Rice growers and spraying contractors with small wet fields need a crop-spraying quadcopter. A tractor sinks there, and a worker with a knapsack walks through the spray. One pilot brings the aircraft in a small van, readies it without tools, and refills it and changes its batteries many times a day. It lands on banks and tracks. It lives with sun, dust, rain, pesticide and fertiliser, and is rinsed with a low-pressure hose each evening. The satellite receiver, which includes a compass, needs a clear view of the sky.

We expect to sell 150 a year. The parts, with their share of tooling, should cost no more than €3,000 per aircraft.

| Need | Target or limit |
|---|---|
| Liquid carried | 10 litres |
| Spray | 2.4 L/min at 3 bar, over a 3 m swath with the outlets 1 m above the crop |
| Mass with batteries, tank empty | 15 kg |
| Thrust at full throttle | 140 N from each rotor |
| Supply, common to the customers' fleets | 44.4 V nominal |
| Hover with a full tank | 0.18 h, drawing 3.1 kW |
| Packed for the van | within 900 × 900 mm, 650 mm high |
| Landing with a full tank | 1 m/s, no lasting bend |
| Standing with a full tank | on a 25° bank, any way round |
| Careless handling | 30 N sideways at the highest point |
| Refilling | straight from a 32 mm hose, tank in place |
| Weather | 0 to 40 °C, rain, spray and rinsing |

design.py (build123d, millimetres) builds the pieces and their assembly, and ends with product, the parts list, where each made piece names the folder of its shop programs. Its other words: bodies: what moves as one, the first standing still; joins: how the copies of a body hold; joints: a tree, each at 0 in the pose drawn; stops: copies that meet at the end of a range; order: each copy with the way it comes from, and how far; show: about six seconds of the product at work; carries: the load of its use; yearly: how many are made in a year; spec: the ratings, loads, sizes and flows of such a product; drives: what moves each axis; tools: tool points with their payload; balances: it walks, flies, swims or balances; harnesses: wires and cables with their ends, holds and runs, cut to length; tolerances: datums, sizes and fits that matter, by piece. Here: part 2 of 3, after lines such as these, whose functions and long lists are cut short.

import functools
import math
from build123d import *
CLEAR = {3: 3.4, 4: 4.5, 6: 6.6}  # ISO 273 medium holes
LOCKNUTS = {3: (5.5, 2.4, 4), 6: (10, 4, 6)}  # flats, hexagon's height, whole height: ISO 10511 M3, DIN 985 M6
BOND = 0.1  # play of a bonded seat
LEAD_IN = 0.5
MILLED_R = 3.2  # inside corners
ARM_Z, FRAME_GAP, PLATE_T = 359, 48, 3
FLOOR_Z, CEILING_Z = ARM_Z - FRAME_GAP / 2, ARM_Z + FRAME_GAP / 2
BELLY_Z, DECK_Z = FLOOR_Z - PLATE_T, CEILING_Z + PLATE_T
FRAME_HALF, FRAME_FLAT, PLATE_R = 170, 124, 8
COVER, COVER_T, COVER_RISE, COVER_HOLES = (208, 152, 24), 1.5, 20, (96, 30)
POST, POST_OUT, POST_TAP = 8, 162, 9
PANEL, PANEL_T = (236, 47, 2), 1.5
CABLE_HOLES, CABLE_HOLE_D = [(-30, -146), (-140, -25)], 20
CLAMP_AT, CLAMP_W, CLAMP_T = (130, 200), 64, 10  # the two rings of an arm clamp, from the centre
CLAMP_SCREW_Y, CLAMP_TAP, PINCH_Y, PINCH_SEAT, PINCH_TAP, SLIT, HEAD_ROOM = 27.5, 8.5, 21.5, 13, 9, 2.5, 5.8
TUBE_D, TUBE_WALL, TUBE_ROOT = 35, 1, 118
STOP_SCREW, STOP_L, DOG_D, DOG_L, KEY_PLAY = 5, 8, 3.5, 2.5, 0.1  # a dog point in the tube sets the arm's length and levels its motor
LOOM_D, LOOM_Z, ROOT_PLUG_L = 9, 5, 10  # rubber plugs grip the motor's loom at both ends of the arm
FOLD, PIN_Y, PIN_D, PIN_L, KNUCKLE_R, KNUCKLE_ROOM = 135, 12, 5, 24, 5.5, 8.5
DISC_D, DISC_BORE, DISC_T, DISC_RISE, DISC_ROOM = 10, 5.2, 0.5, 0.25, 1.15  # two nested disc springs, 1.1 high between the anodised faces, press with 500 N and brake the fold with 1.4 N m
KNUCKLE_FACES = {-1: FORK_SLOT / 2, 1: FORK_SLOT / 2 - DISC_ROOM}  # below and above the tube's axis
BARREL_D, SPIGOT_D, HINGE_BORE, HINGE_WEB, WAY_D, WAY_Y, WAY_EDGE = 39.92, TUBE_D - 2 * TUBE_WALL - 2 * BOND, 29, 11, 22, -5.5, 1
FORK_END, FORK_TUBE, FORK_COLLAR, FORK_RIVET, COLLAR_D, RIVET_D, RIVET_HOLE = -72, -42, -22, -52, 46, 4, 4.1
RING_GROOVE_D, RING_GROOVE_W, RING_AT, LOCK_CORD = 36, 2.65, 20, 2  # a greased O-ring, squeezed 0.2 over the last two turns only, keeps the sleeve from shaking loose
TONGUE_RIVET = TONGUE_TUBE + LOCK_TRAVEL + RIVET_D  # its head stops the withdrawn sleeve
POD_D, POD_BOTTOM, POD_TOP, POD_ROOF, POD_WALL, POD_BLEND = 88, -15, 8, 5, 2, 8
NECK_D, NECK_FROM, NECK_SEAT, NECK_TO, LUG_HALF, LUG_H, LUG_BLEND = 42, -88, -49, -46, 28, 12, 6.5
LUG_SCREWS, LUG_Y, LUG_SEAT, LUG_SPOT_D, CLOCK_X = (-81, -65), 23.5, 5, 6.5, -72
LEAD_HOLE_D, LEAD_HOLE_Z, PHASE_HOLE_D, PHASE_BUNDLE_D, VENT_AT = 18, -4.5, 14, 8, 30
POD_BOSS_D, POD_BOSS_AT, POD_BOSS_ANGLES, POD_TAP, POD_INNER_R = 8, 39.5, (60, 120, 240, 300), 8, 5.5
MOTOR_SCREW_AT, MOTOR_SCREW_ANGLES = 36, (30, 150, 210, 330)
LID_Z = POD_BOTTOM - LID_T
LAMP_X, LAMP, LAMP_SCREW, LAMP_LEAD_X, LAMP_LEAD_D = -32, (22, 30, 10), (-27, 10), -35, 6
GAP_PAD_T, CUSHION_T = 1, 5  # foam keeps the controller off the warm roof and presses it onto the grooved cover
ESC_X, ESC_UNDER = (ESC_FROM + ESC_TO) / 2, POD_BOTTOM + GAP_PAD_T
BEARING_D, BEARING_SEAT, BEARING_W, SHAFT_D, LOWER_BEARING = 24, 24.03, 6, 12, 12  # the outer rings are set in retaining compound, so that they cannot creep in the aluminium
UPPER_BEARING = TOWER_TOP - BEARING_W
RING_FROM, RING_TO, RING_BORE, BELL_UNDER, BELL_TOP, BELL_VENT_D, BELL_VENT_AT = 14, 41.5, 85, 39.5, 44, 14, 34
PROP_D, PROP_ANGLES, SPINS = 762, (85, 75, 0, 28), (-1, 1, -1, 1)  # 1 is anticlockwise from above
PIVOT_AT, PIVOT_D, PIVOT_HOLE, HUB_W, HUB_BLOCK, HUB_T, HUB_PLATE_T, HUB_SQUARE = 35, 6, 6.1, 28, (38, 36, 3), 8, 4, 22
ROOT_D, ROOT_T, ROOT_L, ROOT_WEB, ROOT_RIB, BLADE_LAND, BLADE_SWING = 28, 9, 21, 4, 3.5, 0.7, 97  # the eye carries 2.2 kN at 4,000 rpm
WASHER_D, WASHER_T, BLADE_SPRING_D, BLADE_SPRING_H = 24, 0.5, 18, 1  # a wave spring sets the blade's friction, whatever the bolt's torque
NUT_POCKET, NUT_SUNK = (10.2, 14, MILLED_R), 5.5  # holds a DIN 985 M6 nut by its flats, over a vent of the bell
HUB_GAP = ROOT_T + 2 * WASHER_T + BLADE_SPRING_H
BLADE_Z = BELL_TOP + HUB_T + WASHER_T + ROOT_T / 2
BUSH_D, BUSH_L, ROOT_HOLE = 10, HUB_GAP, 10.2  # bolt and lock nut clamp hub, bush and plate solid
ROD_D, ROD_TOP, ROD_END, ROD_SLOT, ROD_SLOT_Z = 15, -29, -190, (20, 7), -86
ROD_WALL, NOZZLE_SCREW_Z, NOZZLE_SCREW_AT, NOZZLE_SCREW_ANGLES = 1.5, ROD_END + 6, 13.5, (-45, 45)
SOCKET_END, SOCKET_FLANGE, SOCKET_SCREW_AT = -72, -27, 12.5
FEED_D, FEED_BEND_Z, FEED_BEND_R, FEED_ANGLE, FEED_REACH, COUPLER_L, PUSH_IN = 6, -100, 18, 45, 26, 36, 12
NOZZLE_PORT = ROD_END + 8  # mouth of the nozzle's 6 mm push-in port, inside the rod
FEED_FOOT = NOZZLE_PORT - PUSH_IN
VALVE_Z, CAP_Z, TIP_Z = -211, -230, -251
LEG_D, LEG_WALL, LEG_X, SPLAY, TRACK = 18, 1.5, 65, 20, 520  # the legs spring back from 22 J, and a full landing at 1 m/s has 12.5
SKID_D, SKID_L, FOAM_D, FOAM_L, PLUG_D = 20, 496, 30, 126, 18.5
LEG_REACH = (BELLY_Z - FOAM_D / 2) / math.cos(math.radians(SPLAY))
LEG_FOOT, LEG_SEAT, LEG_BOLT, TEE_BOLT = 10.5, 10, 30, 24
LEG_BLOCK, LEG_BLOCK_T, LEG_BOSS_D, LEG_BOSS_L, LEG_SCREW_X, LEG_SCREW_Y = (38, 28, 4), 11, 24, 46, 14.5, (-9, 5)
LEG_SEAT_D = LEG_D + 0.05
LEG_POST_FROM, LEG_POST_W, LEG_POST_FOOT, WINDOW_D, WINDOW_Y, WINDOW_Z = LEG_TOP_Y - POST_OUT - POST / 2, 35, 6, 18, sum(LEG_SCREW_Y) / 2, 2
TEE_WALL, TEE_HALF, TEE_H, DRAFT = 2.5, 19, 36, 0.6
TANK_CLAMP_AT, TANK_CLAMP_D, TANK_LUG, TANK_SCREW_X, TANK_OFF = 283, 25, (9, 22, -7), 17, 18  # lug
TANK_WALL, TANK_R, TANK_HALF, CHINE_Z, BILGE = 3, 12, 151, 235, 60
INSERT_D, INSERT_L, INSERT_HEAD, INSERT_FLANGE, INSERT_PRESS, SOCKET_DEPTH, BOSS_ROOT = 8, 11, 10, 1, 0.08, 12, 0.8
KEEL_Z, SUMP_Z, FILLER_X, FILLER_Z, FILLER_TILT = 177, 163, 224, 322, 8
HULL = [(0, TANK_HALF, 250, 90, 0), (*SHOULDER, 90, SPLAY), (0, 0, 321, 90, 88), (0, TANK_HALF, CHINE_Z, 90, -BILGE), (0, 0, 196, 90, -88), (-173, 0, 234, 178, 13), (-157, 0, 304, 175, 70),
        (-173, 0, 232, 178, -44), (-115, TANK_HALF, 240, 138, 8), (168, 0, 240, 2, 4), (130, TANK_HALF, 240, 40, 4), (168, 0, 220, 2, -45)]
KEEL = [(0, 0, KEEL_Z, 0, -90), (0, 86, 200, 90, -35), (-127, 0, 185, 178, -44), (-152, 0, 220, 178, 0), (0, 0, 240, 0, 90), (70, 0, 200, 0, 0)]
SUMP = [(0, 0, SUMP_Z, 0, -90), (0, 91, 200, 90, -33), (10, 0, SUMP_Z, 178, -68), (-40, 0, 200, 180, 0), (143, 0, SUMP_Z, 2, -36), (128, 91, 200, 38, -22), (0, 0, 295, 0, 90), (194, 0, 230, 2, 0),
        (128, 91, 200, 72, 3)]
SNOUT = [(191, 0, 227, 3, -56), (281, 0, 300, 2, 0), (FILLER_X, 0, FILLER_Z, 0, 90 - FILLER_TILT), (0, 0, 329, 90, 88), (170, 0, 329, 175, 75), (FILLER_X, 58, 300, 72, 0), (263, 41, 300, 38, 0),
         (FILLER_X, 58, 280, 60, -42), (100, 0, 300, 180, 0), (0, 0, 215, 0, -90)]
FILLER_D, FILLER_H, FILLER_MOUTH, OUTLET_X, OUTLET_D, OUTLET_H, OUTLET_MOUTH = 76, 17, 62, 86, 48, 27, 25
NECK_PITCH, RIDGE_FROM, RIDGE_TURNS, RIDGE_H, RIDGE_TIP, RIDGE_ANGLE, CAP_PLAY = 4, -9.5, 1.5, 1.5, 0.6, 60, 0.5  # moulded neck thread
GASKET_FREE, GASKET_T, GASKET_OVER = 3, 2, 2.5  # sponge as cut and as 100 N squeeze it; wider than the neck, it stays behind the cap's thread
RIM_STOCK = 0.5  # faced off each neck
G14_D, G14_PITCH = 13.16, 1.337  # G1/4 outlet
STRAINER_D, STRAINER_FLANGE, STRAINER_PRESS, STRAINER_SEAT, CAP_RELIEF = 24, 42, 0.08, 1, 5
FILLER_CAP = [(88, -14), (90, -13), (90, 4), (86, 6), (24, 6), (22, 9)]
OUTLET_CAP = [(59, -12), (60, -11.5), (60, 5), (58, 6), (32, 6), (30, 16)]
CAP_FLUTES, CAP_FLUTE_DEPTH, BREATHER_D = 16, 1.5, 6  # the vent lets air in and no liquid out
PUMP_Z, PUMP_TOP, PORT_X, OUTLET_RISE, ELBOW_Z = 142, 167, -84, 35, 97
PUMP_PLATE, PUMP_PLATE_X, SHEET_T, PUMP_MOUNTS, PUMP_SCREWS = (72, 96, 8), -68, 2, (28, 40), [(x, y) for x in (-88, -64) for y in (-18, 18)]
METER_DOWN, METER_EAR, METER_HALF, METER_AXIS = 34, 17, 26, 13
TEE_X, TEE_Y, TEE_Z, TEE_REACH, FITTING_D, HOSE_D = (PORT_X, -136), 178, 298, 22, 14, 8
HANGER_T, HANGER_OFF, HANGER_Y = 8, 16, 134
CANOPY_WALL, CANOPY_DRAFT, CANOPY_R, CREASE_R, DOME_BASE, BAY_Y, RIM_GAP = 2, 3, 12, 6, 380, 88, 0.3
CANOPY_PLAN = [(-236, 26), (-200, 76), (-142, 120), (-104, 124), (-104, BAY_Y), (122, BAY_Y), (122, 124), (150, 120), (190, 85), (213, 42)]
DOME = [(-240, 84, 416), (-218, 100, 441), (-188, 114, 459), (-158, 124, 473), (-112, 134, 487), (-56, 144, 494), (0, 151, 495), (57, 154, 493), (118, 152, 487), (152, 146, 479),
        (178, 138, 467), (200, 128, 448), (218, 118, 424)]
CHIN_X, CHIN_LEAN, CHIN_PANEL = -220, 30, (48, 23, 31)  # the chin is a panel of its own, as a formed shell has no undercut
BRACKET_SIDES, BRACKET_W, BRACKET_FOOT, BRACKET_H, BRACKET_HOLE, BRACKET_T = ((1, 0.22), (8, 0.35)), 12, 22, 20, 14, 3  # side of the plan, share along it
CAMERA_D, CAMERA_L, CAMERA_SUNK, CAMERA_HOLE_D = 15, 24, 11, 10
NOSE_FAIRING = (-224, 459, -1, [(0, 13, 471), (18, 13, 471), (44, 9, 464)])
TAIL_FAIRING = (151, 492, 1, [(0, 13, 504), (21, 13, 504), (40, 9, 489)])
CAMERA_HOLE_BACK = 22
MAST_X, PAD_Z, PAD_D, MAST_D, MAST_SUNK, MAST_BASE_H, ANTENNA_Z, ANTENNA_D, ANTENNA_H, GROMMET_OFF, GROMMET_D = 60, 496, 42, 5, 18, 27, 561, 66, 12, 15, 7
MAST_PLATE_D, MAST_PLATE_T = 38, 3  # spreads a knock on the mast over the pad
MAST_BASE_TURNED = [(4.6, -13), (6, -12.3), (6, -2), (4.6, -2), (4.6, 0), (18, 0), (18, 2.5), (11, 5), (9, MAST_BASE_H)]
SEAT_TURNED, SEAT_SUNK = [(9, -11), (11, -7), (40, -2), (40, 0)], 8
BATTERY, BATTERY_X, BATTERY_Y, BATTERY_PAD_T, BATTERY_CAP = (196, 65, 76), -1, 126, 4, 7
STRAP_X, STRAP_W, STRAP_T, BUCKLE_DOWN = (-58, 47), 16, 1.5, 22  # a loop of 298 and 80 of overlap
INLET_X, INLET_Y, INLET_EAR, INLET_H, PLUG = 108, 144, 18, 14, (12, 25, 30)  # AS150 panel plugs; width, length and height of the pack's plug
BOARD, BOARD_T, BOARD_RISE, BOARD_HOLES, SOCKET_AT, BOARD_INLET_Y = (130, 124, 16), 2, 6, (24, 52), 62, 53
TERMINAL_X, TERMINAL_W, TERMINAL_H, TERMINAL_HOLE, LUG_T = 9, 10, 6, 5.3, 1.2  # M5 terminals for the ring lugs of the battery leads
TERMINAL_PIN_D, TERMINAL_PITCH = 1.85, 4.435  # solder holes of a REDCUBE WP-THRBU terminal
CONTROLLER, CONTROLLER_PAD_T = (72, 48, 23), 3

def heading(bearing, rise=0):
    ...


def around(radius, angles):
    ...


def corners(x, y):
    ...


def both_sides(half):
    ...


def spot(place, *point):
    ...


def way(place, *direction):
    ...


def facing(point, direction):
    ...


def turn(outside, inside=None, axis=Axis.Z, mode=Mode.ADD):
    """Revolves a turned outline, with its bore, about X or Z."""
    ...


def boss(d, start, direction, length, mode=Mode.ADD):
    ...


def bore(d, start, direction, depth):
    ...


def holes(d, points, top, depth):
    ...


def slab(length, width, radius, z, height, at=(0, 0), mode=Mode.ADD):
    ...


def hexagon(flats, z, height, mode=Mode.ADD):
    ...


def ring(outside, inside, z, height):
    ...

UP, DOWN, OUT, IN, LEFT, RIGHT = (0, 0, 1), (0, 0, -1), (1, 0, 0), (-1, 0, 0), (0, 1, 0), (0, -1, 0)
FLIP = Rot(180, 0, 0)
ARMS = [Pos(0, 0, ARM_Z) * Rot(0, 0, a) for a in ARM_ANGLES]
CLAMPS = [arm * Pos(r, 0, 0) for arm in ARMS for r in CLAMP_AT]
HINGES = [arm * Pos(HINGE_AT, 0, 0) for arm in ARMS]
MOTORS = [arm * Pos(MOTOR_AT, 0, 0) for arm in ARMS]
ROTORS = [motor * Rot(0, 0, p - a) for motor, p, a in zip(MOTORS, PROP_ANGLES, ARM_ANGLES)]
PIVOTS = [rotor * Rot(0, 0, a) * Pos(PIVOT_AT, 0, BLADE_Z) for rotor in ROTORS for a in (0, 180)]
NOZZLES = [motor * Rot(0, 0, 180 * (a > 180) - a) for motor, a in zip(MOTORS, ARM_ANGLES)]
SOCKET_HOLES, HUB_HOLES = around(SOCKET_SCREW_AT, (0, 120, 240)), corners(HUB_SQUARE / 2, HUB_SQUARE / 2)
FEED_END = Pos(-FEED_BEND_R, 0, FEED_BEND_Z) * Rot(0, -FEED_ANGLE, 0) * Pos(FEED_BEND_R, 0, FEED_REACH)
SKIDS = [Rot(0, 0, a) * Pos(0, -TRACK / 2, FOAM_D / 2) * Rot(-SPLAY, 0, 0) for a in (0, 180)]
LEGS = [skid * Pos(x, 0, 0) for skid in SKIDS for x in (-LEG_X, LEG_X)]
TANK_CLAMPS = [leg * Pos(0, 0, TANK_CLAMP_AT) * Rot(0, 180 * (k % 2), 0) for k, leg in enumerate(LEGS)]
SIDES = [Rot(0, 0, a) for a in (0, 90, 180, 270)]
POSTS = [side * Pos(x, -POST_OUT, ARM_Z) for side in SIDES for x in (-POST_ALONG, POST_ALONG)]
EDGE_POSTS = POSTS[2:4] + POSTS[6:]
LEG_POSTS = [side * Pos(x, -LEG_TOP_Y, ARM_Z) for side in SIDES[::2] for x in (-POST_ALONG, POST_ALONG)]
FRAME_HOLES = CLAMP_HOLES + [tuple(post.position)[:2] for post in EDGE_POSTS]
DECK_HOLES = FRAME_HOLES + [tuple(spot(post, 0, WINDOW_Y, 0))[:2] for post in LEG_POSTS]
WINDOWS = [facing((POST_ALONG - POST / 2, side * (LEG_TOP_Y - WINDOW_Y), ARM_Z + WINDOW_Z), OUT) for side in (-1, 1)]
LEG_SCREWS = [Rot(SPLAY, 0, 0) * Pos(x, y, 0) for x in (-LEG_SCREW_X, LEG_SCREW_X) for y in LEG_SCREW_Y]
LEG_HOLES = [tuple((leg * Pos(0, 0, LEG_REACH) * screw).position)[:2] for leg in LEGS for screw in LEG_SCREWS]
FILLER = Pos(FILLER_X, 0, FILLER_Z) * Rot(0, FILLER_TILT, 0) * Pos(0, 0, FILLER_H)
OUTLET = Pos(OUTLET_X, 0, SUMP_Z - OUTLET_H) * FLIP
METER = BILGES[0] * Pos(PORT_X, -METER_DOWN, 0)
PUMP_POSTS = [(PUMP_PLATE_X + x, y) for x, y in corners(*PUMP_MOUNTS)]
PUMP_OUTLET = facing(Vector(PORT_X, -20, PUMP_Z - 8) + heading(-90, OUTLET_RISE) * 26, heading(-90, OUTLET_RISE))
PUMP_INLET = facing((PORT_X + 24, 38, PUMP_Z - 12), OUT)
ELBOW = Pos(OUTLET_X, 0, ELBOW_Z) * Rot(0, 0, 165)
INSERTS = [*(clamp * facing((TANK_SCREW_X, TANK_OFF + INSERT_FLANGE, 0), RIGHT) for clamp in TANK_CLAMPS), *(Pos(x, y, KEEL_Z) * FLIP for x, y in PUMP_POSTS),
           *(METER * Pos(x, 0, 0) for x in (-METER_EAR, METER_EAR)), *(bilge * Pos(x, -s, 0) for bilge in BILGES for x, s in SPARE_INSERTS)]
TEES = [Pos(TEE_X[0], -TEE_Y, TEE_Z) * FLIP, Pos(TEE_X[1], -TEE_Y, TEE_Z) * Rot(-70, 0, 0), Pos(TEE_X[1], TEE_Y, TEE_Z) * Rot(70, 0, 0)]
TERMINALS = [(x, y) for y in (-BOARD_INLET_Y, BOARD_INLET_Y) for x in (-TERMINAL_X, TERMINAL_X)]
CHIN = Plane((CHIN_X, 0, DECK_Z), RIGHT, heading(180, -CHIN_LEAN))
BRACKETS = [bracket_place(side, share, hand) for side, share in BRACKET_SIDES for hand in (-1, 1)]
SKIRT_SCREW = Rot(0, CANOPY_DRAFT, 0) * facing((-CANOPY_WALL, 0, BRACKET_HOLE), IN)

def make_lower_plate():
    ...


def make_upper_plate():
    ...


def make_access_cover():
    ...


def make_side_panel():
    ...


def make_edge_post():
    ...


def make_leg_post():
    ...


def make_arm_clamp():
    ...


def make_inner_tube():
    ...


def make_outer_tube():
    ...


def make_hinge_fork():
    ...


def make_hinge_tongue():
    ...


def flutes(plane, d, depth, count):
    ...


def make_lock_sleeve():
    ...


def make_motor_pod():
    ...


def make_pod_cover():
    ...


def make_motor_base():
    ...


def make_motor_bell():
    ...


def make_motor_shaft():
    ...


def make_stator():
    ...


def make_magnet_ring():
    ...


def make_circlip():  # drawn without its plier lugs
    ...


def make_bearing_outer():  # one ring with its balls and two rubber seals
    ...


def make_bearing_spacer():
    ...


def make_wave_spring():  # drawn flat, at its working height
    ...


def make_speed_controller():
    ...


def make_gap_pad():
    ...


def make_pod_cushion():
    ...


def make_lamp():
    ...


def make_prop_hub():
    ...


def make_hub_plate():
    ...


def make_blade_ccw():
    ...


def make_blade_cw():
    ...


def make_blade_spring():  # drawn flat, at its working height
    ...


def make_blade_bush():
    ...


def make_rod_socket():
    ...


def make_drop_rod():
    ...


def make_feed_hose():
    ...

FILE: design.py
def make_coupler():
    with BuildPart() as part:
        end = [(12, 0), (12, 2), (9, 2), (9, 3), (12.5, 3), (12.5, 14), (10.5, 16)]
        turn(end + [(d + 1, COUPLER_L - z) for d, z in end[::-1]], [(FEED_D, 0), (FEED_D, PUSH_IN), (5, PUSH_IN), (5, COUPLER_L)])
    return part.part


def make_nozzle_body():
    with BuildPart() as part:
        turn([(16, CAP_Z - 10), (16, CAP_Z + 1), (21, CAP_Z + 1), (21, CAP_Z + 4), (17, CAP_Z + 5), (17, ROD_END - 4), (20, ROD_END - 3), (20, ROD_END + 2), (18.5, ROD_END + 3), (18.5, ROD_END + 12)])
        boss(8, (0, 0, NOZZLE_SCREW_Z), LEFT, NOZZLE_SCREW_AT)
        bore(3, (0, 0, NOZZLE_SCREW_Z), LEFT, NOZZLE_SCREW_AT)
        boss(26, (0, -3, VALVE_Z), LEFT, 16)
        boss(30, (0, 12, VALVE_Z), LEFT, 13)
        boss(16, (0, 25, VALVE_Z), LEFT, 11)
        for x, z in around(15, range(15, 360, 30)):
            boss(2.5, (x, 13, VALVE_Z + z), LEFT, 11)
        bore(ROD_D + BOND, (0, 0, ROD_END), UP, 12)
        turn([(10, ROD_END), (10, NOZZLE_PORT - LEAD_IN), (9, NOZZLE_PORT)])
        turn([(FEED_D, FEED_FOOT), (FEED_D, NOZZLE_PORT - LEAD_IN), (FEED_D + 1, NOZZLE_PORT)], mode=Mode.SUBTRACT)
        holes(3.5, [(0, 0)], FEED_FOOT, FEED_FOOT - TIP_Z)
    return part.part


def make_nozzle_cap():  # drawn without the bayonet lugs that draw it onto its gasket
    with BuildPart() as part:
        turn([(18, TIP_Z + 2), (25, TIP_Z + 7), (26, CAP_Z - 2), (24, CAP_Z)])
        with BuildSketch(Plane.XZ):
            with Locations((0, CAP_Z - 10)):
                RectangleRounded(39, 16, 5)
        extrude(amount=2, both=True)
        turn([(10, TIP_Z), (10, CAP_Z - 14), (16, CAP_Z - 14), (16, CAP_Z)], mode=Mode.SUBTRACT)
    return part.part


def make_nozzle_tip():
    with BuildPart() as part:
        turn([(8, TIP_Z), (9.8, TIP_Z + 1), (9.8, CAP_Z - 14), (15, CAP_Z - 14), (15, CAP_Z - 12)], [(1, TIP_Z), (1, TIP_Z + 3), (4, TIP_Z + 5), (4, CAP_Z - 12)])
        with Locations((0, 0, TIP_Z)):
            Box(1.5, 12, 1.5, rotation=(0, 45, 0), mode=Mode.SUBTRACT)
    return part.part


# ---------------------------------------------------------------- landing gear

def make_leg_socket():
    with BuildPart() as part:
        slab(*LEG_BLOCK, -LEG_BLOCK_T, 2 * LEG_BLOCK_T)
        split(bisect_by=Plane.XY.rotated((SPLAY, 0, 0)), keep=Keep.BOTTOM)
        boss(LEG_BOSS_D, (0, 0, -LEG_BLOCK_T), DOWN, LEG_BOSS_L - LEG_BLOCK_T)
        turn([(LEG_D + BOND + 1, -LEG_BOSS_L), (LEG_D + BOND, LEAD_IN - LEG_BOSS_L), (LEG_D + BOND, -LEG_SEAT)], mode=Mode.SUBTRACT)
        bore(CLEAR[3], (-LEG_BOSS_D, 0, -LEG_BOLT), OUT, 2 * LEG_BOSS_D)
        for screw in LEG_SCREWS:
            bore(3, screw.position, way(screw, *DOWN), 2 * LEG_BLOCK_T)
    return part.part


def make_leg():
    with BuildPart() as part:
        add(ring(LEG_D, LEG_D - 2 * LEG_WALL, LEG_FOOT, LEG_REACH - LEG_SEAT - LEG_FOOT))
        bore(CLEAR[3], (0, -LEG_D, TEE_BOLT), LEFT, 2 * LEG_D)
        bore(CLEAR[3], (-LEG_D, 0, LEG_REACH - LEG_BOLT), OUT, 2 * LEG_D)
    return part.part


def make_skid():
    with BuildPart() as part:
        boss(SKID_D, (-SKID_L / 2, 0, 0), OUT, SKID_L)
        bore(SKID_D - 2 * TUBE_WALL, (-SKID_L / 2, 0, 0), OUT, SKID_L)
        for x in (-LEG_X, LEG_X):
            bore(CLEAR[3], (x, -SKID_D, 0), LEFT, 2 * SKID_D)
    return part.part


def tee_core(d, direction, length):
    """One drafted bore of the skid tee, from its middle outward."""
    with BuildPart() as part:
        with Locations(Plane((0, 0, 0), LEFT, direction)):
            Cone((d + BOND) / 2, (d + BOND) / 2 + length * math.tan(math.radians(DRAFT)), length, align=(Align.CENTER, Align.CENTER, Align.MIN))
    return part.part


def make_skid_tee():
    with BuildPart() as part:
        boss(SKID_D + 2 * TEE_WALL, (-TEE_HALF, 0, 0), OUT, 2 * TEE_HALF)
        boss(LEG_D + 2 * TEE_WALL, (0, 0, 0), UP, TEE_H)
        fillet(part.edges().filter_by(GeomType.BSPLINE), TEE_WALL)
        for core in (tee_core(SKID_D, OUT, TEE_HALF), tee_core(SKID_D, IN, TEE_HALF), tee_core(LEG_D, UP, TEE_H)):
            add(core, mode=Mode.SUBTRACT)
        for z in (0, TEE_BOLT):
            bore(CLEAR[3], (0, -SKID_D, z), LEFT, 2 * SKID_D)
    return part.part


def make_skid_plug():
    with BuildPart() as part:
        turn([(17, -12), (PLUG_D, -11), (PLUG_D, 0), (FOAM_D - 3, 0), (FOAM_D - 3, 1), (FOAM_D - 6, 2.5)], [(14, -12), (14, 0), (0, 0), (0, 2.5)])
    return part.part


def tank_clamp_plan():
    near, far, back = TANK_LUG
    with BuildSketch() as plan:
        Circle(TANK_CLAMP_D / 2)
        with Locations(((near + far) / 2, (back + TANK_OFF) / 2)):
            RectangleRounded(far - near, TANK_OFF - back, 1)
        fillet([v for v in plan.vertices() if abs(math.hypot(v.X, v.Y) - TANK_CLAMP_D / 2) < 0.01 and v.X > 0], MILLED_R)
    return plan.sketch


def make_tank_clamp():
    _, far, back = TANK_LUG
    with BuildPart() as part:
        with BuildSketch():
            add(tank_clamp_plan())
            Circle(LEG_SEAT_D / 2, mode=Mode.SUBTRACT)
            Rectangle(2 * far, SLIT, align=(Align.MIN, Align.CENTER), mode=Mode.SUBTRACT)
        extrude(amount=CLAMP_T / 2, both=True)
        bore(CLEAR[4], (TANK_SCREW_X, back, 0), LEFT, TANK_OFF - back)
    return part.part


# ---------------------------------------------------------------- tank and spray circuit

def lobe(facets, inset):
    with BuildPart() as part:
        Box(1000, 1000, 1000)
        for x, y, z, bearing, rise in facets:
            for side in (1, -1) if bearing % 180 else (1,):
                normal = heading(side * bearing, rise)
                split(bisect_by=Plane(Vector(x, side * y, z) - normal * TANK_R, z_dir=normal), keep=Keep.BOTTOM)
        offset(amount=TANK_R - inset, kind=Kind.ARC)
    return part.part


def neck_thread(d, start, turns):
    """The ridge of a right-handed neck thread that stands on that diameter."""
    root, tip, flank = d / 2 - LEAD_IN, d / 2 + RIDGE_H, (RIDGE_H + LEAD_IN) * math.tan(math.radians(RIDGE_ANGLE / 2))
    with BuildPart() as part:
        with BuildLine():
            Helix(NECK_PITCH, turns * NECK_PITCH, d / 2, (0, 0, start))
        with BuildSketch(Plane.XZ), Locations((0, start)):
            Polygon(*both_sides([(root, RIDGE_TIP / 2 + flank), (tip, RIDGE_TIP / 2)]), align=None)
        sweep(is_frenet=True)
    return part.part


def insert_room(skin):
    """An insert's socket, with so much plastic over it."""
    with BuildPart() as part:
        boss(INSERT_D + 2 * skin, (0, 0, INSERT_FLANGE), DOWN, INSERT_FLANGE + SOCKET_DEPTH + skin)
        fillet(part.edges().sort_by(Axis.Z)[0], 1 + skin)
        if skin:
            turn([(INSERT_D + 2 * skin - 1, -skin - BOSS_ROOT - 0.5), (INSERT_D + 2 * (skin + BOSS_ROOT) + 1, 0.5 - skin)])
    return part.part


@functools.cache
def tank_body(inset):
    with BuildPart() as part:
        for facets in (HULL, KEEL, SUMP, SNOUT):
            add(lobe(facets, inset))
        for neck, d, height in ((FILLER, FILLER_D, FILLER_H), (OUTLET, OUTLET_D, OUTLET_H)):
            boss(d - 2 * inset, spot(neck, 0, 0, RIM_STOCK - inset), way(neck, *DOWN), RIM_STOCK + height + TANK_WALL)
            if inset:
                fillet([e for e in part.edges().filter_by(GeomType.CIRCLE) if (e.arc_center - spot(neck, 0, 0, -height - inset)).length < 0.01], inset)
            else:
                add(neck * neck_thread(d, RIDGE_FROM, RIDGE_TURNS))
        add(copies(INSERTS, insert_room(inset)), mode=Mode.SUBTRACT)
    return part.part


def make_tank():
    with BuildPart() as part:
        add(tank_body(0))
        add(tank_body(TANK_WALL), mode=Mode.SUBTRACT)
        for neck, d, mouth in ((FILLER, FILLER_D, FILLER_MOUTH), (OUTLET, OUTLET_D, OUTLET_MOUTH)):
            bore(d + 1, neck.position, way(neck, *UP), 2 * RIM_STOCK)
            bore(mouth, neck.position, way(neck, *DOWN), 2 * TANK_WALL)
    return part.part


def make_insert():  # drawn without its diamond knurl, 0.4 larger, round which the socket melts
    shank = INSERT_D + INSERT_PRESS
    with BuildPart() as part:
        turn([(shank - 1, -INSERT_L), (shank, 1 - INSERT_L), (shank, 0), (INSERT_HEAD, 0), (INSERT_HEAD, INSERT_FLANGE)], [(4, -INSERT_L), (4, INSERT_FLANGE)])
    return part.part


def cap_bore(outline, neck):
    """Lead-in, thread core and relief, down to the gasket's seat."""
    mouth, core = outline[0][1], neck + CAP_PLAY
    wide = core + 2 * RIDGE_H + 0.3
    return [(core + 1, mouth), (core, mouth + LEAD_IN), (core, -CAP_RELIEF), (wide, -CAP_RELIEF), (wide, GASKET_T)]


def screw_cap(outline, neck, hole):
    turn(outline, [*cap_bore(outline, neck), (hole, GASKET_T), (hole, outline[-1][1])])
    for k in range(-2, 2):
        add(neck_thread(neck + CAP_PLAY, RIDGE_FROM + k * NECK_PITCH, 1), mode=Mode.SUBTRACT)
    flutes(Plane.XY, outline[1][0], CAP_FLUTE_DEPTH, CAP_FLUTES)


def make_filler_cap():
    with BuildPart() as part:
        screw_cap(FILLER_CAP, FILLER_D, BREATHER_D)
    return part.part


def make_outlet_cap():
    with BuildPart() as part:
        screw_cap(OUTLET_CAP, OUTLET_D, G14_D)
        bore(STRAINER_FLANGE, (0, 0, GASKET_T), UP, STRAINER_SEAT)
    return part.part


def make_strainer():
    with BuildPart() as part:
        turn([(STRAINER_D - 4, -26), (STRAINER_D, GASKET_T), (STRAINER_FLANGE + STRAINER_PRESS, GASKET_T), (STRAINER_FLANGE + STRAINER_PRESS, GASKET_T + STRAINER_SEAT)],
             [(0, -26), (0, -25), (STRAINER_D - 6, -25), (STRAINER_D - 3, GASKET_T + STRAINER_SEAT)])
        with Locations((0, 0, -12)), PolarLocations(STRAINER_D / 2, 16):  # the mesh is drawn as slots
            Box(8, 2, 22, mode=Mode.SUBTRACT)
    return part.part


def make_outlet_elbow():
    seat = spot(OUTLET, 0, 0, OUTLET_CAP[-1][1]).Z - ELBOW_Z
    with BuildPart() as part:
        turn([(12, -9), (17, -6), (17, seat - 7), (G14_D, seat - 7), (G14_D, seat + 9)])
        hexagon(19, seat - 7, 7)
        turn([(14, 0), (14, 9), (18, 11), (18, 24), (13, 24), (13, 26), (17, 26), (17, 28)], axis=Axis.X)
        bore(8, (0, 0, -4), UP, seat + 13)
        bore(7, (0, 0, 0), OUT, 28)
    return part.part


def make_pump_plate():
    with BuildPart() as part:
        slab(*PUMP_PLATE, 0, SHEET_T, (PUMP_PLATE_X, 0))
        holes(CLEAR[4], PUMP_POSTS + PUMP_SCREWS, SHEET_T, SHEET_T)
    return part.part


def make_pump():
    """About its shaft: pressure cap, valve head, crankcase and motor cover."""
    half, lift = PUMP_TOP - PUMP_Z, Pos(0, 0, -PUMP_Z)
    outlet, inlet = lift * PUMP_OUTLET, lift * PUMP_INLET
    with BuildPart() as part:
        turn([(10, -122), (12, -117), (28, -117), (31, -114), (31, -97), (44, -97), (44, -56), (49, -56), (49, -21), (44, -18)], axis=Axis.X)
        for start, length in ((-97, 23), (-73, 16)):
            with BuildSketch(Plane.YZ.offset(start)):
                RectangleRounded(2 * half, 2 * half, 4)
            extrude(amount=length)
        for y, z in corners(half - 6, half - 6):
            boss(6, (-97, y, z), IN, 2.5)
        boss(FITTING_D, outlet.position, way(outlet, *DOWN), 28)
        boss(17, inlet.position, IN, 32)
        boss(14, spot(inlet, 0, 0, -24), RIGHT, 16)
        bore(34, (PORT_X - 5, 0, 0), OUT, 10)  # valves and diaphragm
        bore(5, outlet.position, way(outlet, *DOWN), 26)
        bore(6, spot(outlet, 0, 0, -26) + Vector(0, -3, 0), LEFT, 14)
        bore(7, inlet.position, IN, 28)
        bore(6, spot(inlet, 0, 0, -24), RIGHT, 32)
        bore(45, (-54, 0, 0), OUT, 32)
        bore(6.03, (-71, 0, 0), OUT, 52)
        bore(20, (-68, 0, 0), OUT, 7)
        holes(4, PUMP_SCREWS, half, 9.5)
    return part.part


def make_pump_rotor():
    with BuildPart() as part:
        turn([(6, -70.9), (6, -53.95), (12, -53.95), (12, -52), (42, -52), (42, -24), (12, -24), (12, -22.05), (6, -22.05), (6, -19.2)], axis=Axis.X)
        boss(15, (-67.9, 0, 1.5), OUT, 6.8)  # eccentric
    return part.part


def push_in(place):
    """The barrel and release ring of an 8 mm push-in port whose mouth is at that place."""
    for d, back, length in ((13, 0, 2), (10, 2, 1), (FITTING_D, 3, 11)):
        boss(d, spot(place, 0, 0, -back), way(place, *DOWN), length)


def make_flow_meter():
    with BuildPart() as part:
        slab(2 * METER_EAR + 10, 14, 5, INSERT_FLANGE, 3)
        boss(24, (0, 0, INSERT_FLANGE), UP, 23)
        boss(11, (0, 4 - METER_HALF, METER_AXIS), LEFT, 2 * METER_HALF - 8)
        for side in (-1, 1):
            push_in(facing((0, side * METER_HALF, METER_AXIS), (0, side, 0)))
        bore(5, (0, -METER_HALF, METER_AXIS), LEFT, 2 * METER_HALF)
        holes(CLEAR[4], around(METER_EAR, (0, 180)), 5, 5)
    return part.part


def make_hose_tee():
    with BuildPart() as part:
        boss(12, (-10, 0, 0), OUT, 20)
        boss(11, (0, 0, 0), UP, 10)
        for direction in (OUT, IN, UP):
            push_in(facing(Vector(direction) * TEE_REACH, direction))
        bore(5.5, (-TEE_REACH, 0, 0), OUT, 2 * TEE_REACH)
        bore(5, (0, 0, 0), UP, TEE_REACH)
    return part.part


def make_tee_hanger():
    foot, top = TEE_Y - HANGER_Y, BELLY_Z - TEE_Z
    with BuildPart() as part:
        with BuildSketch(Plane.YZ):
            Polygon((4, 0), (foot, top - 9), (foot + 7, top - 9), (foot + 7, top), (foot - 9, top), (-2, 6), align=None)
            Circle(FITTING_D / 2 + 2)
            Circle(FITTING_D / 2, mode=Mode.SUBTRACT)
            Rectangle(FITTING_D, FITTING_D - 1.2, rotation=225, align=(Align.MIN, Align.CENTER), mode=Mode.SUBTRACT)
        extrude(amount=HANGER_T / 2, both=True)
        holes(2.3, [(0, foot)], top, 7.5)
    return part.part


# ---------------------------------------------------------------- canopy

def dome(inset):
    with BuildPart() as part:
        for k, (x, half, top) in enumerate(DOME):
            a, b = DOME[max(k - 1, 0)], DOME[min(k + 1, len(DOME) - 1)]
            side, roof = (inset * math.hypot(1, (b[i] - a[i]) / (b[0] - a[0])) for i in (1, 2))
            with BuildSketch(Plane.YZ.offset(x)):
                with Locations((0, DOME_BASE)):
                    Ellipse(half - side, top - DOME_BASE - roof)
        loft()
    return part.part


@functools.cache
def canopy_body(inset):
    deck, height = Plane.XY.offset(DECK_Z), PAD_Z - DECK_Z + 5
    with BuildPart() as part:
        with BuildSketch(deck):
            Polygon(*both_sides(CANOPY_PLAN), align=None)
            if inset:
                offset(amount=-inset, kind=Kind.INTERSECTION)
        extrude(amount=height)
        draft(part.faces().filter_by(Plane.XY, reverse=True), deck, CANOPY_DRAFT)
        for in_bay, radius in ((False, CANOPY_R - inset), (True, CREASE_R + inset)):
            upright = [e for e in part.edges() if e.bounding_box().size.Z > height - 1]
            fillet([e for e in upright if (abs(e.center().Y) < BAY_Y and abs(e.center().X) < FRAME_HALF) == in_bay], radius)
        add(dome(inset), mode=Mode.INTERSECT)
        fillet(part.faces().sort_by(SortBy.AREA)[-2:].sort_by(Axis.Z)[-1].edges(), CREASE_R - inset)
        with Locations((MAST_X, 0, PAD_Z - inset)):
            Cone(PAD_D / 2 + 20 - inset / 4, PAD_D / 2 - inset / 4, 12, align=(Align.CENTER, Align.CENTER, Align.MAX))
    return part.part


def camera_hole(fairing):
    return fairing[0] - fairing[2] * CAMERA_HOLE_BACK, 0


def make_canopy():
    with BuildPart() as part:
        add(canopy_body(0))
        add(canopy_body(CANOPY_WALL), mode=Mode.SUBTRACT)
        split(bisect_by=CHIN, keep=Keep.BOTTOM)
        split(bisect_by=Plane.XY.offset(DECK_Z + RIM_GAP))
        holes(CLEAR[6], [(MAST_X, 0)], PAD_Z, 2 * CANOPY_WALL)
        holes(GROMMET_D, [(MAST_X + GROMMET_OFF, 0)], PAD_Z, 2 * CANOPY_WALL)
        holes(CAMERA_HOLE_D, [camera_hole(NOSE_FAIRING), camera_hole(TAIL_FAIRING)], PAD_Z, PAD_Z - DECK_Z)
        for bracket in BRACKETS:
            bore(CLEAR[3], spot(bracket * SKIRT_SCREW, *UP), way(bracket * SKIRT_SCREW, *DOWN), 2 * CANOPY_WALL)
    return part.part


def make_chin_panel():
    foot, head, height = CHIN_PANEL
    with BuildPart() as part:
        with BuildSketch() as plan:
            Polygon((-foot, 0), (foot, 0), (head, height), (-head, height), align=None)
            fillet(plan.vertices(), 1)
        extrude(amount=PANEL_T)
    return part.part


def fairing_body(face, lens, looks, sections):
    with BuildPart() as part:
        for back, half, top in sections:
            with BuildSketch(Plane.YZ.offset(face - looks * back)):
                with Locations((0, top)):
                    RectangleRounded(2 * half, 50, half - 3, align=(Align.CENTER, Align.MAX))
        loft(ruled=True)
        add(dome(0), mode=Mode.SUBTRACT)
        bore(CAMERA_D + 0.3, (face, 0, lens), (-looks, 0, 0), CAMERA_SUNK)
        slab(CAMERA_HOLE_BACK - CAMERA_SUNK + 6, CAMERA_HOLE_D, 1, lens + 4, -30, (face - looks * (CAMERA_HOLE_BACK + CAMERA_SUNK + 4) / 2, 0), Mode.SUBTRACT)
    return part.part


def make_nose_fairing():
    return fairing_body(*NOSE_FAIRING)


def make_tail_fairing():
    return fairing_body(*TAIL_FAIRING)


def make_camera():
    front = CAMERA_L - CAMERA_SUNK
    with BuildPart() as part:
        turn([(CAMERA_D, -CAMERA_SUNK), (CAMERA_D, 2), (12, 2), (12, 4), (CAMERA_D, 4), (CAMERA_D, front - 1), (13, front), (10, front), (9, front - 1)])
    return part.part


def make_canopy_bracket():
    lean = heading(90 - CANOPY_DRAFT)
    top, across = lean * BRACKET_H, heading(-CANOPY_DRAFT) * BRACKET_T
    heel = across + lean * ((BRACKET_T - across.Y) / lean.Y)
    with BuildPart() as part:
        with BuildSketch(Plane.XZ) as side:
            Polygon((0, 0), (BRACKET_FOOT, 0), (BRACKET_FOOT, BRACKET_T), heel, top + across, top, align=None)
            fillet(side.vertices().sort_by_distance(heel)[0], BRACKET_T)
            fillet(side.vertices().sort_by_distance((0, 0, 0))[0], 2 * BRACKET_T)
        extrude(amount=BRACKET_W / 2, both=True)
        holes(3, [(BRACKET_HOLE, 0)], BRACKET_T, BRACKET_T)
        bore(3, SKIRT_SCREW.position, way(SKIRT_SCREW, *DOWN), 3 * BRACKET_T)
    return part.part


def make_mast_plate():
    with BuildPart() as part:
        with BuildSketch():
            Circle(MAST_PLATE_D / 2)
            Circle(CLEAR[6] / 2, mode=Mode.SUBTRACT)
            with Locations((2 * GROMMET_OFF, 0)):
                SlotCenterToCenter(2 * GROMMET_OFF, GROMMET_D + 4, mode=Mode.SUBTRACT)
        extrude(amount=MAST_PLATE_T)
    return part.part


def make_mast_base():
    with BuildPart() as part:
        turn(MAST_BASE_TURNED)
        holes(MAST_D + BOND, [(0, 0)], MAST_BASE_H, MAST_SUNK)
    return part.part


def make_mast():
    foot = PAD_Z + MAST_BASE_H - MAST_SUNK
    with BuildPart() as part:
        boss(MAST_D, (0, 0, foot), UP, ANTENNA_Z + SEAT_TURNED[0][1] + SEAT_SUNK - foot)
    return part.part


def make_antenna_seat():
    with BuildPart() as part:
        turn(SEAT_TURNED)
        bore(MAST_D + BOND, (0, 0, SEAT_TURNED[0][1]), UP, SEAT_SUNK)
    return part.part


def make_antenna():
    with BuildPart() as part:
        turn([(ANTENNA_D - 10, 0), (ANTENNA_D, 4), (ANTENNA_D, ANTENNA_H)])
        fillet(part.edges().sort_by(Axis.Z)[-1], 3)
    return part.part


# ---------------------------------------------------------------- batteries and electronics

def case(length, width, height, radius=3):
    with BuildPart() as part:
        slab(length, width, radius, 0, height)
        chamfer(part.faces().sort_by(Axis.Z)[-1].edges(), 1)
    return part.part


def make_battery():
    with BuildPart() as part:
        Box(*BATTERY, align=(Align.CENTER, Align.CENTER, Align.MIN))
        fillet(part.edges(), 3)
        with BuildSketch(*[Plane.YZ.offset(side * (BATTERY[0] / 2 - BATTERY_CAP)) for side in (-1, 1)]), Locations((0, BATTERY[2] / 2)):  # seams of the end caps
            Rectangle(BATTERY[1] + 2, BATTERY[2] + 2)
            RectangleRounded(BATTERY[1] - 1.2, BATTERY[2] - 1.2, 2.4, mode=Mode.SUBTRACT)
        extrude(amount=0.5, both=True, mode=Mode.SUBTRACT)
    return part.part


def make_battery_pad():
    with BuildPart() as part:
        slab(132, BATTERY[1] - 6, 4, 0, BATTERY_PAD_T)
    return part.part


def make_controller_pad():
    with BuildPart() as part:
        slab(CONTROLLER[0] - 4, CONTROLLER[1] - 4, 4, 0, CONTROLLER_PAD_T)
    return part.part


def make_strap():
    width, top = BATTERY[1], DECK_Z + BATTERY_PAD_T + BATTERY[2]
    with BuildPart() as part:
        with BuildSketch(Plane.YZ) as loop:
            with Locations((0, (top + CEILING_Z) / 2)):
                Rectangle(width, top - CEILING_Z)
            fillet(loop.vertices().group_by(Axis.Y)[-1], 3)
            held = loop.sketch_local
            offset(amount=STRAP_T)
            add(held, mode=Mode.SUBTRACT)
        extrude(amount=STRAP_W / 2, both=True)
        slab(STRAP_W, width - 6, 2, top + STRAP_T, STRAP_T)  # the doubled end runs from the buckle across the top
        slab(STRAP_W, STRAP_T, 0.5, top - BUCKLE_DOWN, BUCKLE_DOWN - 3, (0, -width / 2 - 1.5 * STRAP_T))
        slab(STRAP_W + 4, 4, 1.5, top - BUCKLE_DOWN - 12, 12, (0, -width / 2 - 2.5))  # buckle
    return part.part


def make_power_inlet():
    with BuildPart() as part:
        slab(14, 2 * INLET_EAR + 9, 4, 0, 3)
        slab(PLUG[0] + 1, PLUG[1] + 1, 2, 0, INLET_H)
        slab(*PLUG[:2], 2, -PLATE_T, PLATE_T)
        slab(PLUG[0] - 2, PLUG[1] - 2, 2, 0, INLET_H, mode=Mode.SUBTRACT)
        holes(CLEAR[3], both_sides([(0, INLET_EAR)]), 3, 3)
    return part.part


def make_battery_plug():
    with BuildPart() as part:
        slab(PLUG[0] - 1.95, PLUG[1] - 1.95, 2, 0, INLET_H)
        slab(*PLUG[:2], 2, INLET_H, PLUG[2])
        with Locations(*[(x, 0, INLET_H + z) for x in (-6, 6) for z in (4, 7, 10)]):
            Box(1, 14, 1.5, mode=Mode.SUBTRACT)
    return part.part

def make_power_board():
    with BuildPart() as part:
        with BuildSketch() as plan:
            Rectangle(*BOARD[:2])
            chamfer(plan.vertices(), BOARD[2])
        extrude(amount=BOARD_T)
        holes(3.2, corners(*BOARD_HOLES), BOARD_T, BOARD_T)
        holes(TERMINAL_HOLE, TERMINALS, BOARD_T, BOARD_T)
        with BuildSketch(), Locations(*TERMINALS), GridLocations(TERMINAL_PITCH, TERMINAL_PITCH, 3, 3):
            Circle(TERMINAL_PIN_D / 2)
        extrude(amount=BOARD_T, mode=Mode.SUBTRACT)
    return part.part


def make_board_terminal():  # drawn without its solder pins
    with BuildPart() as part:
        slab(TERMINAL_W, TERMINAL_W, 0.5, 0, TERMINAL_H)
        holes(5, [(0, 0)], TERMINAL_H, TERMINAL_H)
    return part.part


def make_radio():
    with BuildPart() as part:
        slab(32, 22, 3, -9, 9)
        turn([(3, -24), (4.5, -23), (4.5, -14), (7, -13), (7, -9)])
    return part.part


def make_status_lamp():
    with BuildPart() as part:
        boss(22, (0, 0, -11), RIGHT, 10)
        fillet(part.edges().sort_by(Axis.Y)[0], 4)
        slab(16, 13, 1, -3, 3, (0, 3))
        boss(10, (0, -9, -11), RIGHT, 3)  # arming button
    return part.part


def make_height_sensor():
    with BuildPart() as part:
        turn([(18, -24), (22, -22), (22, -4), (26, -4), (26, 0)])
        for y in (-4.5, 4.5):
            bore(7, (0, y, -24), UP, 1)
    return part.part


def make_filler_gasket():
    return ring(FILLER_D + GASKET_OVER, FILLER_MOUTH + 2, 0, GASKET_FREE)


def make_outlet_gasket():
    return ring(OUTLET_D + GASKET_OVER, OUTLET_D - 12, 0, GASKET_FREE)


def make_skid_sleeve():
    return ring(FOAM_D, SKID_D, -FOAM_L, FOAM_L)


# ---------------------------------------------------------------- standard parts

def grommet(hole, wall, inside):
    with BuildPart() as part:
        turn([(hole + 2.4, -2), (hole + 2.4, 0), (hole, 0), (hole, wall), (hole + 2.4, wall), (hole + 2.4, wall + 2)], [(inside, -2), (inside, wall + 2)])
    return part.part


def shank(d, length):
    return [(0.77 * d, -length), (d, 0.12 * d - length)]


@functools.cache
def button_screw(d, length):
    """ISO 7380"""
    head, key = {3: (5.7, 2), 4: (7.6, 2.5), 5: (9.5, 3), 6: (10.5, 4)}[d]
    with BuildPart() as part:
        turn([*shank(d, length), (d, 0), (head, 0), (head, 0.08 * d), (0.88 * head, 0.25 * d), (0.68 * head, 0.43 * d), (0.46 * head, 0.55 * d)])
        hexagon(key, 0.2 * d, d, Mode.SUBTRACT)
    return part.part


@functools.cache
def cap_screw(d, length):
    """ISO 4762"""
    head, key = {3: (5.5, 2.5), 4: (7, 3)}[d]
    with BuildPart() as part:
        turn([*shank(d, length), (d, 0), (head, 0), (head, 0.9 * d), (0.9 * head, d)])
        hexagon(key, 0.45 * d, d, Mode.SUBTRACT)
    return part.part


def make_blind_rivet():
    """ISO 15983, as set"""
    grip = (TUBE_D - HINGE_BORE) / 2 + 0.15
    with BuildPart() as part:
        turn([(4, -grip - 3), (5.6, -grip - 1.8), (5.6, -grip - 0.4), (RIVET_D, -grip), (RIVET_D, 0), (8, 0), (8, 0.5), (5, 1.3)])
        holes(2.4, [(0, 0)], 1.3, 1.5)
    return part.part


def make_hinge_spring():
    """DIN 2093, at its free height"""
    with BuildPart() as part:
        turn([(DISC_D, 0), (DISC_D, DISC_T)], [(DISC_BORE, DISC_RISE), (DISC_BORE, DISC_RISE + DISC_T)])
    return part.part


def make_stop_screw():
    """ISO 4028, from its shoulder"""
    with BuildPart() as part:
        turn([(DOG_D - 0.6, -DOG_L), (DOG_D, 0.3 - DOG_L), (DOG_D, 0), (STOP_SCREW - 0.6, 0), (STOP_SCREW, 0.3), (STOP_SCREW, STOP_L - DOG_L)])
        hexagon(2.5, STOP_L - DOG_L - 3, 3, Mode.SUBTRACT)
    return part.part


def make_root_plug():
    tight = TUBE_D - 2 * TUBE_WALL + 0.6
    with BuildPart() as part:
        turn([(TUBE_D - 0.4, -2), (TUBE_D - 0.4, 0), (tight, 0), (tight, ROOT_PLUG_L - 3), (tight - 2, ROOT_PLUG_L - 2)], axis=Axis.X)
        bore(LOOM_D, (-2, 0, LOOM_Z), OUT, ROOT_PLUG_L)
    return part.part


def make_lock_ring():
    with BuildPart() as part:
        Torus((RING_GROOVE_D + LOCK_CORD) / 2, LOCK_CORD / 2)
    return part.part


def make_lead_bush():
    with BuildPart() as part:
        turn([(LEAD_HOLE_D + 3, -1.5), (LEAD_HOLE_D + 3, 0), (LEAD_HOLE_D + 0.5, 0), (LEAD_HOLE_D + 0.5, 8), (LEAD_HOLE_D - 1, 9)], [(LOOM_D, -1.5), (LOOM_D, 9)])
    return part.part


def make_vent_valve():
    top, body = FILLER_CAP[-1][1], BREATHER_D + 0.6
    with BuildPart() as part:
        turn([(2.5, -6), (body + 0.8, GASKET_T), (body, GASKET_T), (body, top), (11, top), (10, top + 1.5)], [(1, -6), (3, 0), (3, top + 1.5)])
    return part.part


def make_board_spacer():
    with BuildPart() as part:
        hexagon(5.5, 0, BOARD_RISE)
        turn([*shank(3, 8), (3, 0)])
        holes(3, [(0, 0)], BOARD_RISE, 4)
    return part.part


def make_tapping_screw():
    """2.9 x 9.5, pan head"""
    with BuildPart() as part:
        turn([(0.6, -9.5), (2.9, -7.2), (2.9, 0), (5.5, 0), (5.5, 1.4), (3.6, 2.4)])
        with Locations(Pos(0, 0, 2.4), Pos(0, 0, 2.4) * Rot(0, 0, 90)):
            Box(3, 0.7, 2.6, mode=Mode.SUBTRACT)
    return part.part


@functools.cache
def locknut(d):
    flats, body, height = LOCKNUTS[d]
    with BuildPart() as part:
        hexagon(flats, 0, body)
        turn([(0.94 * flats, body), (0.8 * flats, height)])
        holes(d, [(0, 0)], height, height)
    return part.part


def make_hinge_pin():
    """ISO 8734"""
    with BuildPart() as part:
        boss(PIN_D, (0, 0, 0), UP, PIN_L)
        chamfer(part.edges().filter_by(GeomType.CIRCLE), 0.4)
    return part.part


def spacer(height):
    with BuildPart() as part:
        hexagon(5.5, 0, height)
        holes(3, [(0, 0)], height, height)
    return part.part


def copies(places, piece):
    return [place * piece for place in places]


def on(places, *offsets):
    return [place * shift for place in places for shift in offsets]


def at(points, z, turned=Rot(0, 0, 0)):
    return [Pos(x, y, z) * turned for x, y in points]


HUB_TOP = BELL_TOP + HUB_T + HUB_GAP + HUB_PLATE_T
SKID_ENDS = on(SKIDS, facing((-SKID_L / 2, 0, 0), IN), facing((SKID_L / 2, 0, 0), OUT))
# Middle of each bolt's grip, facing its nut, and half the grip; the upper ones run fore and aft, clear of the tank
GEAR_BOLTS = [(leg * facing((0, 0, z), toward), half) for k, leg in enumerate(LEGS)
              for z, toward, half in ((0, LEFT, SKID_D / 2 + TEE_WALL), (TEE_BOLT, LEFT, LEG_D / 2 + TEE_WALL), (LEG_REACH - LEG_BOLT, (OUT, IN)[k % 2], LEG_BOSS_D / 2))]
BOLT_HEADS, BOLT_NUTS = ([middle * end * Pos(0, 0, half) for middle, half in GEAR_BOLTS] for end in (FLIP, Location()))
CAMERAS = [facing((face, 0, lens), (looks, 0, 0)) for face, lens, looks, _ in (NOSE_FAIRING, TAIL_FAIRING)]
HERE = Location()

if __name__ == "__main__":
    assembly = Compound(children=[
        Pos(0, 0, BELLY_Z) * make_lower_plate(),  # Lower plate-1
        Pos(0, 0, CEILING_Z) * make_upper_plate(),  # Upper plate-1
        *copies(ARMS, make_arm_clamp()),  # Arm clamp
        *copies(on(CLAMPS, Pos(0, PINCH_Y, PINCH_SEAT)), cap_screw(3, 20)),  # Pinch screw
        *copies(EDGE_POSTS, make_edge_post()),  # Edge post
        *copies(LEG_POSTS, make_leg_post()),  # Leg post
        *copies(WINDOWS, grommet(WINDOW_D, POST, 13)),  # Post grommet
        *copies(at(FRAME_HOLES, BELLY_Z, FLIP), button_screw(3, 10)),  # Lower screw
        *copies(at(DECK_HOLES, DECK_Z), button_screw(3, 10)),  # Upper screw
        *copies(on(SIDES, Pos(0, -POST_OUT - POST / 2, ARM_Z) * Rot(90, 0, 0)), make_side_panel()),  # Side panel
        *copies(on(POSTS, facing((0, -POST / 2 - PANEL_T, 0), RIGHT)), button_screw(3, 8)),  # Panel screw
        *copies(at(corners(*COVER_HOLES), DECK_Z), spacer(COVER_RISE)),  # Cover spacer
        *copies(at(corners(*COVER_HOLES), CEILING_Z, FLIP), button_screw(3, 8)),  # Spacer screw
        Pos(0, 0, DECK_Z + COVER_RISE) * make_access_cover(),  # Access cover-1
        *copies(at(corners(*COVER_HOLES), DECK_Z + COVER_RISE + COVER_T), button_screw(3, 8)),  # Cover screw
        *copies(at(CABLE_HOLES, BELLY_Z), grommet(CABLE_HOLE_D, PLATE_T, CABLE_HOLE_D - 6)),  # Frame grommet

        *copies(ARMS, make_inner_tube()),  # Inner tube
        *copies(on(ARMS, Pos(CLAMP_AT[0], 0, TUBE_D / 2)), make_stop_screw()),  # Stop screw
        *copies(on(ARMS, Pos(TUBE_ROOT, 0, 0)), make_root_plug()),  # Root plug
        *copies(HINGES, make_hinge_fork()),  # Hinge fork
        *copies(on(on(HINGES, HERE, FLIP), Pos(FORK_RIVET, 0, TUBE_D / 2)), make_blind_rivet()),  # Fork rivet
        *copies(on(HINGES, Pos(0, PIN_Y, -PIN_L / 2)), make_hinge_pin()),  # Hinge pin
        *copies(HINGES, make_hinge_tongue()),  # Hinge tongue
        *copies(on(HINGES, *[Pos(0, PIN_Y, KNUCKLE_FACES[1] + k * DISC_T) for k in (0, 1)]), make_hinge_spring()),  # Hinge spring
        *copies(on(on(HINGES, HERE, FLIP), Pos(TONGUE_RIVET, 0, TUBE_D / 2)), make_blind_rivet()),  # Tongue rivet
        *copies(on(HINGES, facing((RING_AT + RING_GROOVE_W / 2, 0, 0), OUT)), make_lock_ring()),  # Lock ring
        *copies(HINGES, make_lock_sleeve()),  # Lock sleeve
        *copies(ARMS, make_outer_tube()),  # Outer tube

        *copies(MOTORS, make_motor_pod()),  # Motor pod
        *copies(on(MOTORS, facing((NECK_SEAT, 0, LEAD_HOLE_Z), OUT)), make_lead_bush()),  # Lead bush
        *copies(on(MOTORS, *at([(x, y) for x in LUG_SCREWS for y in (-LUG_Y, LUG_Y)], LUG_SEAT)), cap_screw(3, 10)),  # Neck screw
        *copies(on(MOTORS, Pos(CLOCK_X, 0, NECK_D / 2)), button_screw(3, 5)),  # Clocking screw
        *copies(MOTORS, make_speed_controller()),  # Speed controller
        *copies(on(MOTORS, Pos(ESC_X, 0, POD_ROOF - CUSHION_T)), make_pod_cushion()),  # Pod cushion
        *copies(MOTORS, make_gap_pad()),  # Gap pad
        *copies(on(MOTORS, Pos(VENT_AT, 0, POD_ROOF)), grommet(PHASE_HOLE_D, POD_TOP - POD_ROOF, PHASE_BUNDLE_D)),  # Phase grommet
        *copies(MOTORS, make_pod_cover()),  # Pod cover
        *copies(on(MOTORS, *at(around(POD_BOSS_AT, POD_BOSS_ANGLES), LID_Z, FLIP)), button_screw(3, 10)),  # Pod screw
        *copies(MOTORS[1:3], make_lamp()),  # Green lamp
        *copies(MOTORS[::3], make_lamp()),  # Red lamp
        *copies(on(MOTORS, *at(both_sides([LAMP_SCREW]), POD_BOTTOM)), button_screw(3, 10)),  # Lamp screw
        *copies(MOTORS, make_motor_base()),  # Motor base
        *copies(on(MOTORS, *at(around(MOTOR_SCREW_AT, MOTOR_SCREW_ANGLES), POD_ROOF, FLIP)), button_screw(4, 8)),  # Motor screw
        *copies(MOTORS, make_stator()),  # Stator
        *copies(on(MOTORS, Pos(0, 0, LOWER_BEARING), Pos(0, 0, UPPER_BEARING)), make_bearing_outer()),  # Bearing outer ring
        *copies(on(ROTORS, Pos(0, 0, LOWER_BEARING), Pos(0, 0, UPPER_BEARING)), ring(15.8, SHAFT_D, 0, BEARING_W)),  # Bearing inner ring
        *copies(ROTORS, make_motor_shaft()),  # Motor shaft
        *copies(ROTORS, make_bearing_spacer()),  # Bearing spacer
        *copies(MOTORS, make_wave_spring()),  # Wave spring
        *copies(ROTORS, make_circlip()),  # Circlip
        *copies(ROTORS, make_motor_bell()),  # Motor bell
        *copies(ROTORS, make_magnet_ring()),  # Magnet ring

        *copies(ROTORS, make_prop_hub()),  # Prop hub
        *copies(on(ROTORS, Pos(0, 0, HUB_TOP - HUB_PLATE_T)), make_hub_plate()),  # Hub plate
        *copies(on(ROTORS, *at(HUB_HOLES, HUB_TOP)), cap_screw(4, 30)),  # Hub screw
        *copies([p for k, p in enumerate(PIVOTS) if SPINS[k // 2] < 0], make_blade_cw()),  # Blade CW
        *copies([p for k, p in enumerate(PIVOTS) if SPINS[k // 2] > 0], make_blade_ccw()),  # Blade CCW
        *copies(on(PIVOTS, Pos(0, 0, -ROOT_T / 2 - WASHER_T), Pos(0, 0, ROOT_T / 2)), ring(WASHER_D, ROOT_HOLE, 0, WASHER_T)),  # Blade washer
        *copies(on(PIVOTS, Pos(0, 0, ROOT_T / 2 + WASHER_T)), make_blade_spring()),  # Blade spring
        *copies(on(PIVOTS, Pos(0, 0, -ROOT_T / 2 - WASHER_T)), make_blade_bush()),  # Blade bush
        *copies(on(PIVOTS, Pos(0, 0, HUB_TOP - BLADE_Z)), button_screw(PIVOT_D, 25)),  # Pivot bolt
        *copies(on(PIVOTS, Pos(0, 0, BELL_TOP + NUT_SUNK - BLADE_Z) * FLIP * Rot(0, 0, 90)), locknut(PIVOT_D)),  # Pivot nut

        *copies(MOTORS, make_rod_socket()),  # Rod socket
        *copies(on(MOTORS, *at(SOCKET_HOLES, SOCKET_FLANGE, FLIP)), cap_screw(3, 12)),  # Rod screw
        *copies(MOTORS, make_drop_rod()),  # Drop rod
        *copies(NOZZLES, make_nozzle_body()),  # Nozzle body
        *copies(on(NOZZLES, facing((0, NOZZLE_SCREW_AT, NOZZLE_SCREW_Z), LEFT)), button_screw(3, 8)),  # Nozzle screw
        *copies(NOZZLES, ring(16, 4, CAP_Z - 12, 2)),  # Nozzle gasket
        *copies(NOZZLES, make_nozzle_tip()),  # Nozzle tip
        *copies(NOZZLES, make_nozzle_cap()),  # Nozzle cap
        *copies(MOTORS, make_feed_hose()),  # Feed hose
        *copies(on(MOTORS, FEED_END), make_coupler()),  # Hose coupler

        *copies(on(LEGS, Pos(0, 0, LEG_REACH)), make_leg_socket()),  # Leg socket
        *copies(at([(x, y) for x, y in LEG_HOLES if abs(x) < LEG_X], FLOOR_Z), button_screw(3, 10)),  # Socket screw
        *copies(on(LEG_POSTS, *at([(0, y) for y in LEG_SCREW_Y], LEG_POST_FOOT - FRAME_GAP / 2)), cap_screw(3, 16)),  # Post screw
        *copies(LEGS, make_leg()),  # Leg
        *copies(LEGS, make_skid_tee()),  # Skid tee
        *copies(SKIDS, make_skid()),  # Skid
        *copies(SKID_ENDS, make_skid_sleeve()),  # Skid sleeve
        *copies(SKID_ENDS, make_skid_plug()),  # Skid plug
        *copies(BOLT_HEADS, button_screw(3, 30)),  # Leg bolt
        *copies(BOLT_NUTS, locknut(3)),  # Leg nut

        HERE * make_tank(),  # Tank-1
        *copies(INSERTS, make_insert()),  # Tank insert
        *copies(TANK_CLAMPS, make_tank_clamp()),  # Tank clamp
        *copies(on(TANK_CLAMPS, facing((TANK_SCREW_X, TANK_LUG[2], 0), RIGHT)), cap_screw(4, 35)),  # Tank screw
        FILLER * make_filler_cap(),  # Filler cap-1
        FILLER * make_vent_valve(),  # Vent valve-1
        FILLER * Pos(0, 0, GASKET_T - GASKET_FREE) * make_filler_gasket(),  # Filler gasket-1
        OUTLET * make_outlet_cap(),  # Outlet cap-1
        OUTLET * Pos(0, 0, GASKET_T - GASKET_FREE) * make_outlet_gasket(),  # Outlet gasket-1
        OUTLET * make_strainer(),  # Strainer-1
        ELBOW * make_outlet_elbow(),  # Outlet elbow-1
        Pos(0, 0, PUMP_TOP) * make_pump_plate(),  # Pump plate-1
        Pos(0, 0, PUMP_Z) * make_pump(),  # Pump-1
        Pos(0, 0, PUMP_Z) * make_pump_rotor(),  # Pump rotor-1
        *copies(at(PUMP_SCREWS, PUMP_TOP + SHEET_T), button_screw(4, 10)),  # Pump screw
        *copies(at(PUMP_POSTS, PUMP_TOP + SHEET_T), ring(10, CLEAR[4], 0, KEEL_Z - INSERT_FLANGE - PUMP_TOP - SHEET_T)),  # Pump spacer
        *copies(at(PUMP_POSTS, PUMP_TOP, FLIP), button_screw(4, 16)),  # Mount screw
        METER * make_flow_meter(),  # Flow meter-1
        *copies(on([METER], *at(around(METER_EAR, (0, 180)), INSERT_FLANGE + 3)), button_screw(4, 10)),  # Meter screw
        *copies(TEES, make_hose_tee()),  # Hose tee
